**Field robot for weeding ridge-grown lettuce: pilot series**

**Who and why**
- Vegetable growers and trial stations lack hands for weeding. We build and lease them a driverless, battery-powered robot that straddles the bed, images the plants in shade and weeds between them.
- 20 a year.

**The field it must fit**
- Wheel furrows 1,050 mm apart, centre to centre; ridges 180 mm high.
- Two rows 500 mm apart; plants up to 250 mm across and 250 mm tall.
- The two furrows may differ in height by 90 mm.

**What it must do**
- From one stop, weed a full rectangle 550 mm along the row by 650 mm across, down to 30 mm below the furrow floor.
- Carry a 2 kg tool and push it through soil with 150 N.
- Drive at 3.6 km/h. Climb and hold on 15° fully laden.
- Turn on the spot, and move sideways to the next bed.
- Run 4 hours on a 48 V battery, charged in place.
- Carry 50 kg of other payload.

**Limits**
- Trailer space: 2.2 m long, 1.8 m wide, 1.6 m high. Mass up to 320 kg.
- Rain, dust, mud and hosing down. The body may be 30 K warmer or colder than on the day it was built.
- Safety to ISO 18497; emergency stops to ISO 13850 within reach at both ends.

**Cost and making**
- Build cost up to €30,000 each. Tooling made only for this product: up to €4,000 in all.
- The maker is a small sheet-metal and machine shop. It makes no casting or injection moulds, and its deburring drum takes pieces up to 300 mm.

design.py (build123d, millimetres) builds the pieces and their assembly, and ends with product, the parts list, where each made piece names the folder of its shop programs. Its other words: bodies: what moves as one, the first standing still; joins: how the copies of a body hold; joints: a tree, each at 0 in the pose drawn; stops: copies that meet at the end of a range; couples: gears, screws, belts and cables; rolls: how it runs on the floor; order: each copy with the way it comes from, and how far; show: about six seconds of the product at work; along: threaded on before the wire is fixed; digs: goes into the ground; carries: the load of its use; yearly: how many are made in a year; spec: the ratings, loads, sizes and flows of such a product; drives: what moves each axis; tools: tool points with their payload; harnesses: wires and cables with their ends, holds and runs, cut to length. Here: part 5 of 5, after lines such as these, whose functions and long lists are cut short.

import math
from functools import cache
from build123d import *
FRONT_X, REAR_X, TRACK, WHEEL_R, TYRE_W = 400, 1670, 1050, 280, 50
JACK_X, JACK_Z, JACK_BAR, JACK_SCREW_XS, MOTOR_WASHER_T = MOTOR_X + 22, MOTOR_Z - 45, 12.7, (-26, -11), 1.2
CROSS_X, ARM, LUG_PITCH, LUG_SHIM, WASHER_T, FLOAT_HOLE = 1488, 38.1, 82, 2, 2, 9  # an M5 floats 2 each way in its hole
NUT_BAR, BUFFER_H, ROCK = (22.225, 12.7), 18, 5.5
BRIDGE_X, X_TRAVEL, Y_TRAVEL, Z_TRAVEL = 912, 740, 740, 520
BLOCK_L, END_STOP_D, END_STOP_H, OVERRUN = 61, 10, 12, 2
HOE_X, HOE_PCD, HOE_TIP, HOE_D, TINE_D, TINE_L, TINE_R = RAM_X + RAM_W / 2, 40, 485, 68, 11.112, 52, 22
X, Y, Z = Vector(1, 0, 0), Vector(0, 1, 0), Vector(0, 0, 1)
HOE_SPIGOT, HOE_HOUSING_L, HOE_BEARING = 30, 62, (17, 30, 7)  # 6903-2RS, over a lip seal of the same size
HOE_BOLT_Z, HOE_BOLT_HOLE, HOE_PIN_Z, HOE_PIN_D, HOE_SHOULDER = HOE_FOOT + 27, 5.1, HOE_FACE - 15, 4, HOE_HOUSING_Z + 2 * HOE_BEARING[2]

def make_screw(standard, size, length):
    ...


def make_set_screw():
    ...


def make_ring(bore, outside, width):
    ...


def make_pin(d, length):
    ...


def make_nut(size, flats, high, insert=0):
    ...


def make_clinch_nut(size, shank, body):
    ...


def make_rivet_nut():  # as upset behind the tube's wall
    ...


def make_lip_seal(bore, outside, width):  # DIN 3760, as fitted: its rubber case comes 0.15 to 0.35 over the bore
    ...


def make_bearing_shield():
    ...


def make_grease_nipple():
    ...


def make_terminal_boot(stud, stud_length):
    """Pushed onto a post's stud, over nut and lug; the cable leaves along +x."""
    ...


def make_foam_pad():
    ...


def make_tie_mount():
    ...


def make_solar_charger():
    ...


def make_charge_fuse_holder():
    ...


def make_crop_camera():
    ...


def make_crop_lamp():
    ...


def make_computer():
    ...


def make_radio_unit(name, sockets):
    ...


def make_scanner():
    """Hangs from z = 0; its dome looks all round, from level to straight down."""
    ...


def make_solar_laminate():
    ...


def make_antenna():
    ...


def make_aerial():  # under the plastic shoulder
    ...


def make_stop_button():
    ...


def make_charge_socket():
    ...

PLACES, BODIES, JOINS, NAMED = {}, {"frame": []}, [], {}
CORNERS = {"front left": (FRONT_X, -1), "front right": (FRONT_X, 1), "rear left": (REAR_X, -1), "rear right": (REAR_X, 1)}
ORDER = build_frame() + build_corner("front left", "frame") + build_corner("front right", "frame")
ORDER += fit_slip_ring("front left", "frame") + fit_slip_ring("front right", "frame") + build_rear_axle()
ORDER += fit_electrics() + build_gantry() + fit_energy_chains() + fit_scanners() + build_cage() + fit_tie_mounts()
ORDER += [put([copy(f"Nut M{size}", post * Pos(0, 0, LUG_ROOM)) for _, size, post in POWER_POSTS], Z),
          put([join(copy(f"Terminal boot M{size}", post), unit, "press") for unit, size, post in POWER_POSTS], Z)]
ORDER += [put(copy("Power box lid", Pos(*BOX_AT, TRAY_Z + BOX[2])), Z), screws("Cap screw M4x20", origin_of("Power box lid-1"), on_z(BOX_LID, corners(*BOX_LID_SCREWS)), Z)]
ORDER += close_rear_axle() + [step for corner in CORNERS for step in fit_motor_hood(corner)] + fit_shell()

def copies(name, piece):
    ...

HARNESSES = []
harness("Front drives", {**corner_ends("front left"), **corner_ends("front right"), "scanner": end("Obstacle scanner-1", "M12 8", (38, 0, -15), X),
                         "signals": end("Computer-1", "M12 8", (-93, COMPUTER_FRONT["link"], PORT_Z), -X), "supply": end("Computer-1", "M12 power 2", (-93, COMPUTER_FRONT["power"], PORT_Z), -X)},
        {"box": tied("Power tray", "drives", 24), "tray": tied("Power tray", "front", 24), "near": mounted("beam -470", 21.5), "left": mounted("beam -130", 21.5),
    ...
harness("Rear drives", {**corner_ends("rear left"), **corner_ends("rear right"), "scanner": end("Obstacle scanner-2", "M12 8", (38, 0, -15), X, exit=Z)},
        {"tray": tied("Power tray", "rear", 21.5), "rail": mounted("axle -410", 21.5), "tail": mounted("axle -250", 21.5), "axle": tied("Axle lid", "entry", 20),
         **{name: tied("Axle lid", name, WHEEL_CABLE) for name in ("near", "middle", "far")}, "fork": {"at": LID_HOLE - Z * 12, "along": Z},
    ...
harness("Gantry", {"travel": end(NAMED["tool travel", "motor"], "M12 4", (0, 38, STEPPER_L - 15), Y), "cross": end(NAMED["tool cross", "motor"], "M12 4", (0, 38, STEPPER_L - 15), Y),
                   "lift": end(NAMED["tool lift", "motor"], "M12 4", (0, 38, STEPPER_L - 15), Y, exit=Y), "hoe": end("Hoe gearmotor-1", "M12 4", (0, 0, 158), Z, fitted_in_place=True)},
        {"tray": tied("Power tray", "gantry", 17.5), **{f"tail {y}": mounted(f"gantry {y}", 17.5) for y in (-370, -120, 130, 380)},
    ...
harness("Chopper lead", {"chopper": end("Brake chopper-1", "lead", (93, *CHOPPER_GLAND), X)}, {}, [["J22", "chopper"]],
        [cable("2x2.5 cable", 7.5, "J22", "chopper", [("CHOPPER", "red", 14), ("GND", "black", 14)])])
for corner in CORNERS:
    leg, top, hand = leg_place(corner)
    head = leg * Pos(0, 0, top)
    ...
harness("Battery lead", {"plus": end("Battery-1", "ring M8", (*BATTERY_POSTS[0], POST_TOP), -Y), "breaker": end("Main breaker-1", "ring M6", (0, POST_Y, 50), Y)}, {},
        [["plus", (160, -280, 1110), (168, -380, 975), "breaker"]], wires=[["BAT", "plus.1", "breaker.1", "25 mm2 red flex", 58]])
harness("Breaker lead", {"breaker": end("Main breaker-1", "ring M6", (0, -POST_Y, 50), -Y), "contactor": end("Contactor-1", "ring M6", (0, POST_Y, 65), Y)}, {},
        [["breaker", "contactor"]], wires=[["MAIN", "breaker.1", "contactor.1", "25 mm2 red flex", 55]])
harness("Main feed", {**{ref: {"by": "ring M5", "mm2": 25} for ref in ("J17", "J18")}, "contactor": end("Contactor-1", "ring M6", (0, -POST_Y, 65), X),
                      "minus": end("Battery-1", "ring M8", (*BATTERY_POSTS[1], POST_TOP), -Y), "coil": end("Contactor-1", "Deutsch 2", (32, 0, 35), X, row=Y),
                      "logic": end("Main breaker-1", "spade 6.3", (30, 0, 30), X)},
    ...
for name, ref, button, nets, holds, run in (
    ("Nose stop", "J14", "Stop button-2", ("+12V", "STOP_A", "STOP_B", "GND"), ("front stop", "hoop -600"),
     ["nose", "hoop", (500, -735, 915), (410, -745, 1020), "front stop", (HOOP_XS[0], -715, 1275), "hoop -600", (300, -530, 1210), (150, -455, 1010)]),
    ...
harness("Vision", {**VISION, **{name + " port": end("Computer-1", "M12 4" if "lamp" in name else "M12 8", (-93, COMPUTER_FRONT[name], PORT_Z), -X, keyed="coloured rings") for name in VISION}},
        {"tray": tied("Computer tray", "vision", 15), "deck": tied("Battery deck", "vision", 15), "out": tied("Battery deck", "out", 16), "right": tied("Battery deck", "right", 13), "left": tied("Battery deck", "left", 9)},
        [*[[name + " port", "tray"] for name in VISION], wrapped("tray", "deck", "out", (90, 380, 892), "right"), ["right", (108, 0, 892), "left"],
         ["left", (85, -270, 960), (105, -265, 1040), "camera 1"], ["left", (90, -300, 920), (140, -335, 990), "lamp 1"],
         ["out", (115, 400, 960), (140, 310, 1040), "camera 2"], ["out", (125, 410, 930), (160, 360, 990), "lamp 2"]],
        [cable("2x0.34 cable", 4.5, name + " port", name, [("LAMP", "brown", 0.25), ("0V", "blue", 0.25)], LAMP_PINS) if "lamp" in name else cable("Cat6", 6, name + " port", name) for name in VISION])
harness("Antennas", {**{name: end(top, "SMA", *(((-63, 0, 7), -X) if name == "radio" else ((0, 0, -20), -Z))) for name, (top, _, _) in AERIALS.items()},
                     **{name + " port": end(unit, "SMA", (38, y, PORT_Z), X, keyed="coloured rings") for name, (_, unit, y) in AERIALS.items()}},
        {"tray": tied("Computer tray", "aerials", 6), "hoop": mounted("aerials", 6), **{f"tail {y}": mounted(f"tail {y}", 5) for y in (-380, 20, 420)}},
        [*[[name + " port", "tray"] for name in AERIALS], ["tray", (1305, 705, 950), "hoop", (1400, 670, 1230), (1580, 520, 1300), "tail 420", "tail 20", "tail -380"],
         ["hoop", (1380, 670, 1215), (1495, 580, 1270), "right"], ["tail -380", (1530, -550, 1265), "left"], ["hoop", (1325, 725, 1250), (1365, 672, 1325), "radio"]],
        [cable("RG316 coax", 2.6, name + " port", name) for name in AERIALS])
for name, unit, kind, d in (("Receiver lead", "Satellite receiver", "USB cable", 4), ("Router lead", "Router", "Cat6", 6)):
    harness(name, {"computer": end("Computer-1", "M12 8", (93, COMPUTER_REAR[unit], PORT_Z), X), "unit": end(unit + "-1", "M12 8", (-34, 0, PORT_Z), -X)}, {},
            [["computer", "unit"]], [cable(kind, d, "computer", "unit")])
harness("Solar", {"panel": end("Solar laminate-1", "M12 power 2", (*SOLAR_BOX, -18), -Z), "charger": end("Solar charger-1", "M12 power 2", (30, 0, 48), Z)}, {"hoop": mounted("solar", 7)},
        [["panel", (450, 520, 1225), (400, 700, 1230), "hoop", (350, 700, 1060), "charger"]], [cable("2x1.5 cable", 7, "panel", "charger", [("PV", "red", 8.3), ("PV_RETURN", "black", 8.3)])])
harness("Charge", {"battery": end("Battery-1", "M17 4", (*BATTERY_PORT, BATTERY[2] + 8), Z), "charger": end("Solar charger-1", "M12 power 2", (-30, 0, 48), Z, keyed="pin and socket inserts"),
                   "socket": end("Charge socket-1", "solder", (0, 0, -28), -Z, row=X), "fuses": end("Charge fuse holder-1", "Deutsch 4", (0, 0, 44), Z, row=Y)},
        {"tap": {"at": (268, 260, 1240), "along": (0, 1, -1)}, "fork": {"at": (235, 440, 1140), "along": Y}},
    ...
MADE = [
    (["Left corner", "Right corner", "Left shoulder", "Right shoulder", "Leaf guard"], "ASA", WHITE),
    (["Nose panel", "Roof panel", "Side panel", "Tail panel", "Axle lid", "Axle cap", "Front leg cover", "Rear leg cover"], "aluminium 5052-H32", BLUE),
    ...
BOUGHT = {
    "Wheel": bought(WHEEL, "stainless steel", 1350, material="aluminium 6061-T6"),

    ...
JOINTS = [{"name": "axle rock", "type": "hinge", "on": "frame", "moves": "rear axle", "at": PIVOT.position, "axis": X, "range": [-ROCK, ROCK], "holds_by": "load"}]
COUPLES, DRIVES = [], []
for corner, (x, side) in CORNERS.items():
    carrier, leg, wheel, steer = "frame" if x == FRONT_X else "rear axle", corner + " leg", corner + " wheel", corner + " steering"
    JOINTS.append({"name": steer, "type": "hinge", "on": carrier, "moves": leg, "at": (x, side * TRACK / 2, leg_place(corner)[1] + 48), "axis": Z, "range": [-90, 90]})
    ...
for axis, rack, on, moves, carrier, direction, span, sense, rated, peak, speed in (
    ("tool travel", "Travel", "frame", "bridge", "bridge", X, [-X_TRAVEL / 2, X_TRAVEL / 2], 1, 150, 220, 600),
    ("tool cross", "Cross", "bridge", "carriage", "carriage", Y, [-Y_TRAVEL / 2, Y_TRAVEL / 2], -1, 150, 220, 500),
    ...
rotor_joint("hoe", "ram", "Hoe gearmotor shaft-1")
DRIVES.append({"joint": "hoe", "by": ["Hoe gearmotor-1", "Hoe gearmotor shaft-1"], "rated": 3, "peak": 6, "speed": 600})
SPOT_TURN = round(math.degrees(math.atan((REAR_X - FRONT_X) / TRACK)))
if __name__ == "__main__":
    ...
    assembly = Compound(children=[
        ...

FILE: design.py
        *copies("Sealing washer", make_ring(4.1, 9, 1)),  # Sealing washer
        *copies("Solar charger", make_solar_charger()),  # Solar charger
        *copies("Charge fuse holder", make_charge_fuse_holder()),  # Charge fuse holder
        *copies("Solar laminate", make_solar_laminate()),  # Solar laminate
        *copies("Charge socket", make_charge_socket()),  # Charge socket
        *copies("Stop button", make_stop_button()),  # Stop button
        *copies("Computer", make_computer()),  # Computer
        *copies("Satellite receiver", make_radio_unit("Satellite receiver", (-15, 15))),  # Satellite receiver
        *copies("Router", make_radio_unit("Router", (20,))),  # Router
        *copies("Crop camera", make_crop_camera()),  # Crop camera
        *copies("Crop lamp", make_crop_lamp()),  # Crop lamp
        *copies("Obstacle scanner", make_scanner()),  # Obstacle scanner
        *copies("Antenna", make_antenna()),  # Antenna
        *copies("Aerial", make_aerial()),  # Aerial
        *copies("Tie mount", make_tie_mount()),  # Tie mount
        *copies("Terminal boot M8", make_terminal_boot(8, 14)),  # Terminal boot M8
        *copies("Terminal boot M6", make_terminal_boot(6, 12)),  # Terminal boot M6
        *copies("Foam pad", make_foam_pad()),  # Foam pad
        *copies("Hoe bearing inner", make_ring(HOE_BEARING[0], 21.2, HOE_BEARING[2])),  # Hoe bearing inner
        *copies("Hoe bearing outer", make_ring(21.8, *HOE_BEARING[1:])),  # Hoe bearing outer
        *copies("Hoe seal", make_lip_seal(*HOE_BEARING)),  # Hoe seal
        *copies("Spring pin", make_pin(HOE_PIN_D, 20)),  # Spring pin
        *copies("End stop", make_ring(4.2, END_STOP_D, END_STOP_H)),  # End stop
        *copies("Grease nipple", make_grease_nipple()),  # Grease nipple
        *copies("Bearing shield", make_bearing_shield()),  # Bearing shield
        *copies("Large washer M5", make_ring(5.3, 15, MOTOR_WASHER_T)),  # Large washer M5
        *copies("Thick washer M5", make_ring(5.3, 15, WASHER_T)),  # Thick washer M5
        *copies("Panel nut M22", make_nut(22, 27, 5)),  # Panel nut M22
        *copies("Antenna nut", make_nut(12, 18, 6)),  # Antenna nut
        *copies("Locknut M5", make_nut(5, 8, 4.7, insert=1.5)),  # Locknut M5
        *copies("Nut M6", make_nut(6, 10, 5.2)),  # Nut M6
        *copies("Nut M8", make_nut(8, 13, 6.8)),  # Nut M8
        *copies("Panel stud", make_pin(5, 35)),  # Panel stud
        *copies("Rivet nut M5", make_rivet_nut()),  # Rivet nut M5
        *copies("Shell screw M5x16", make_screw("ISO7380", 5, 16)),  # Shell screw M5x16
        *copies("Clinch nut M4", make_clinch_nut(4, 5.4, 7.9)),  # Clinch nut M4
        *copies("Clinch nut M5", make_clinch_nut(5, 6.4, 8.7)),  # Clinch nut M5
        *copies("Set screw M5x6", make_set_screw()),  # Set screw M5x6
        *copies("Tapping screw 4.2x9.5", make_screw("TAPPING", 4.2, 9.5)),  # Tapping screw 4.2x9.5
        *copies("Button screw M4x8", make_screw("ISO7380", 4, 8)),  # Button screw M4x8
        *copies("Button screw M4x12", make_screw("ISO7380", 4, 12)),  # Button screw M4x12
        *copies("Button screw M5x10", make_screw("ISO7380", 5, 10)),  # Button screw M5x10
        *copies("Button screw M5x12", make_screw("ISO7380", 5, 12)),  # Button screw M5x12
        *copies("Button screw M5x16", make_screw("ISO7380", 5, 16)),  # Button screw M5x16
        *copies("Button screw M5x20", make_screw("ISO7380", 5, 20)),  # Button screw M5x20
        *copies("Button screw M6x12", make_screw("ISO7380", 6, 12)),  # Button screw M6x12
        *copies("Button screw M6x16", make_screw("ISO7380", 6, 16)),  # Button screw M6x16
        *copies("Button screw M6x20", make_screw("ISO7380", 6, 20)),  # Button screw M6x20
        *copies("Button screw M6x25", make_screw("ISO7380", 6, 25)),  # Button screw M6x25
        *copies("Button screw M8x14", make_screw("ISO7380", 8, 14)),  # Button screw M8x14
        *copies("Button screw M8x16", make_screw("ISO7380", 8, 16)),  # Button screw M8x16
        *copies("Button screw M8x40", make_screw("ISO7380", 8, 40)),  # Button screw M8x40
        *copies("Button screw M10x25", make_screw("ISO7380", 10, 25)),  # Button screw M10x25
        *copies("Cap screw M3x6", make_screw("ISO4762", 3, 6)),  # Cap screw M3x6
        *copies("Cap screw M4x10", make_screw("ISO4762", 4, 10)),  # Cap screw M4x10
        *copies("Cap screw M4x14", make_screw("ISO4762", 4, 14)),  # Cap screw M4x14
        *copies("Cap screw M4x16", make_screw("ISO4762", 4, 16)),  # Cap screw M4x16
        *copies("Cap screw M4x20", make_screw("ISO4762", 4, 20)),  # Cap screw M4x20
        *copies("Cap screw M4x30", make_screw("ISO4762", 4, 30)),  # Cap screw M4x30
        *copies("Cap screw M5x35", make_screw("ISO4762", 5, 35)),  # Cap screw M5x35
        *copies("Cap screw M5x70", make_screw("ISO4762", 5, 70)),  # Cap screw M5x70
        *copies("Cap screw M6x25", make_screw("ISO4762", 6, 25)),  # Cap screw M6x25
        *copies("Cap screw M6x55", make_screw("ISO4762", 6, 55)),  # Cap screw M6x55
        *copies("Cap screw M6x60", make_screw("ISO4762", 6, 60)),  # Cap screw M6x60
        *copies("Cap screw M6x110", make_screw("ISO4762", 6, 110)),  # Cap screw M6x110
        *copies("Countersunk screw M4x8", make_screw("ISO10642", 4, 8)),  # Countersunk screw M4x8
        *copies("Countersunk screw M8x20", make_screw("ISO10642", 8, 20)),  # Countersunk screw M8x20
    ])

product = {
    "name": "Straddling field crop robot",
    "yearly": 20,
    "pieces": {**{name: {"folder": name.lower().replace(" ", "_"), "material": material, "finish": finish} for names, material, finish in MADE for name in names}, **BOUGHT},
    "bodies": BODIES,
    "joins": JOINS,
    "joints": JOINTS,
    "stops": [{"joint": "axle rock", "at": -ROCK, "between": ["Axle lid-1", "Buffer-1"]}, {"joint": "axle rock", "at": ROCK, "between": ["Axle lid-1", "Buffer-2"]}],
    "couples": COUPLES,
    "drives": DRIVES,
    "rolls": {"along": -X, "wheels": [[corner + " wheel", NAMED[corner, "tyre"]] for corner in CORNERS]},
    "tools": [{"on": "Hoe disc-1", "at": (BRIDGE_X + HOE_X, 0, HOE_TIP), "payload_kg": 2}],
    "digs": [f"Hoe tine-{n}" for n in range(1, 5)],  # 35 below the wheels
    "carries": [{"on": ["Power tray-1", "Computer tray-1"], "newtons": 500}],
    "harnesses": HARNESSES,
    "order": ORDER,
    "show": [
        {"move": {"roll": 600}, "seconds": 1.2},
        {"move": {"tool travel": -300, "tool cross": -350}, "seconds": 0.8},
        {"move": {"tool lift": -Z_TRAVEL, "hoe": 360}, "seconds": 2.7},
        {"move": {"tool travel": 300, "hoe": 1080}, "seconds": 1.3},
        {"move": {"tool lift": 0, "tool travel": 0, "tool cross": 350, "hoe": 1440}, "seconds": 2.7},
        {"move": {corner + " steering": SPOT_TURN * (side if x == FRONT_X else -side) for corner, (x, side) in CORNERS.items()}, "seconds": 1.2},
        {"move": {"tool cross": 0, **{corner + " steering": 0 for corner in CORNERS}}, "seconds": 1.2},
    ],
    "spec": {"grams": 250000, "volts": 48, "run_hours": 4},
}
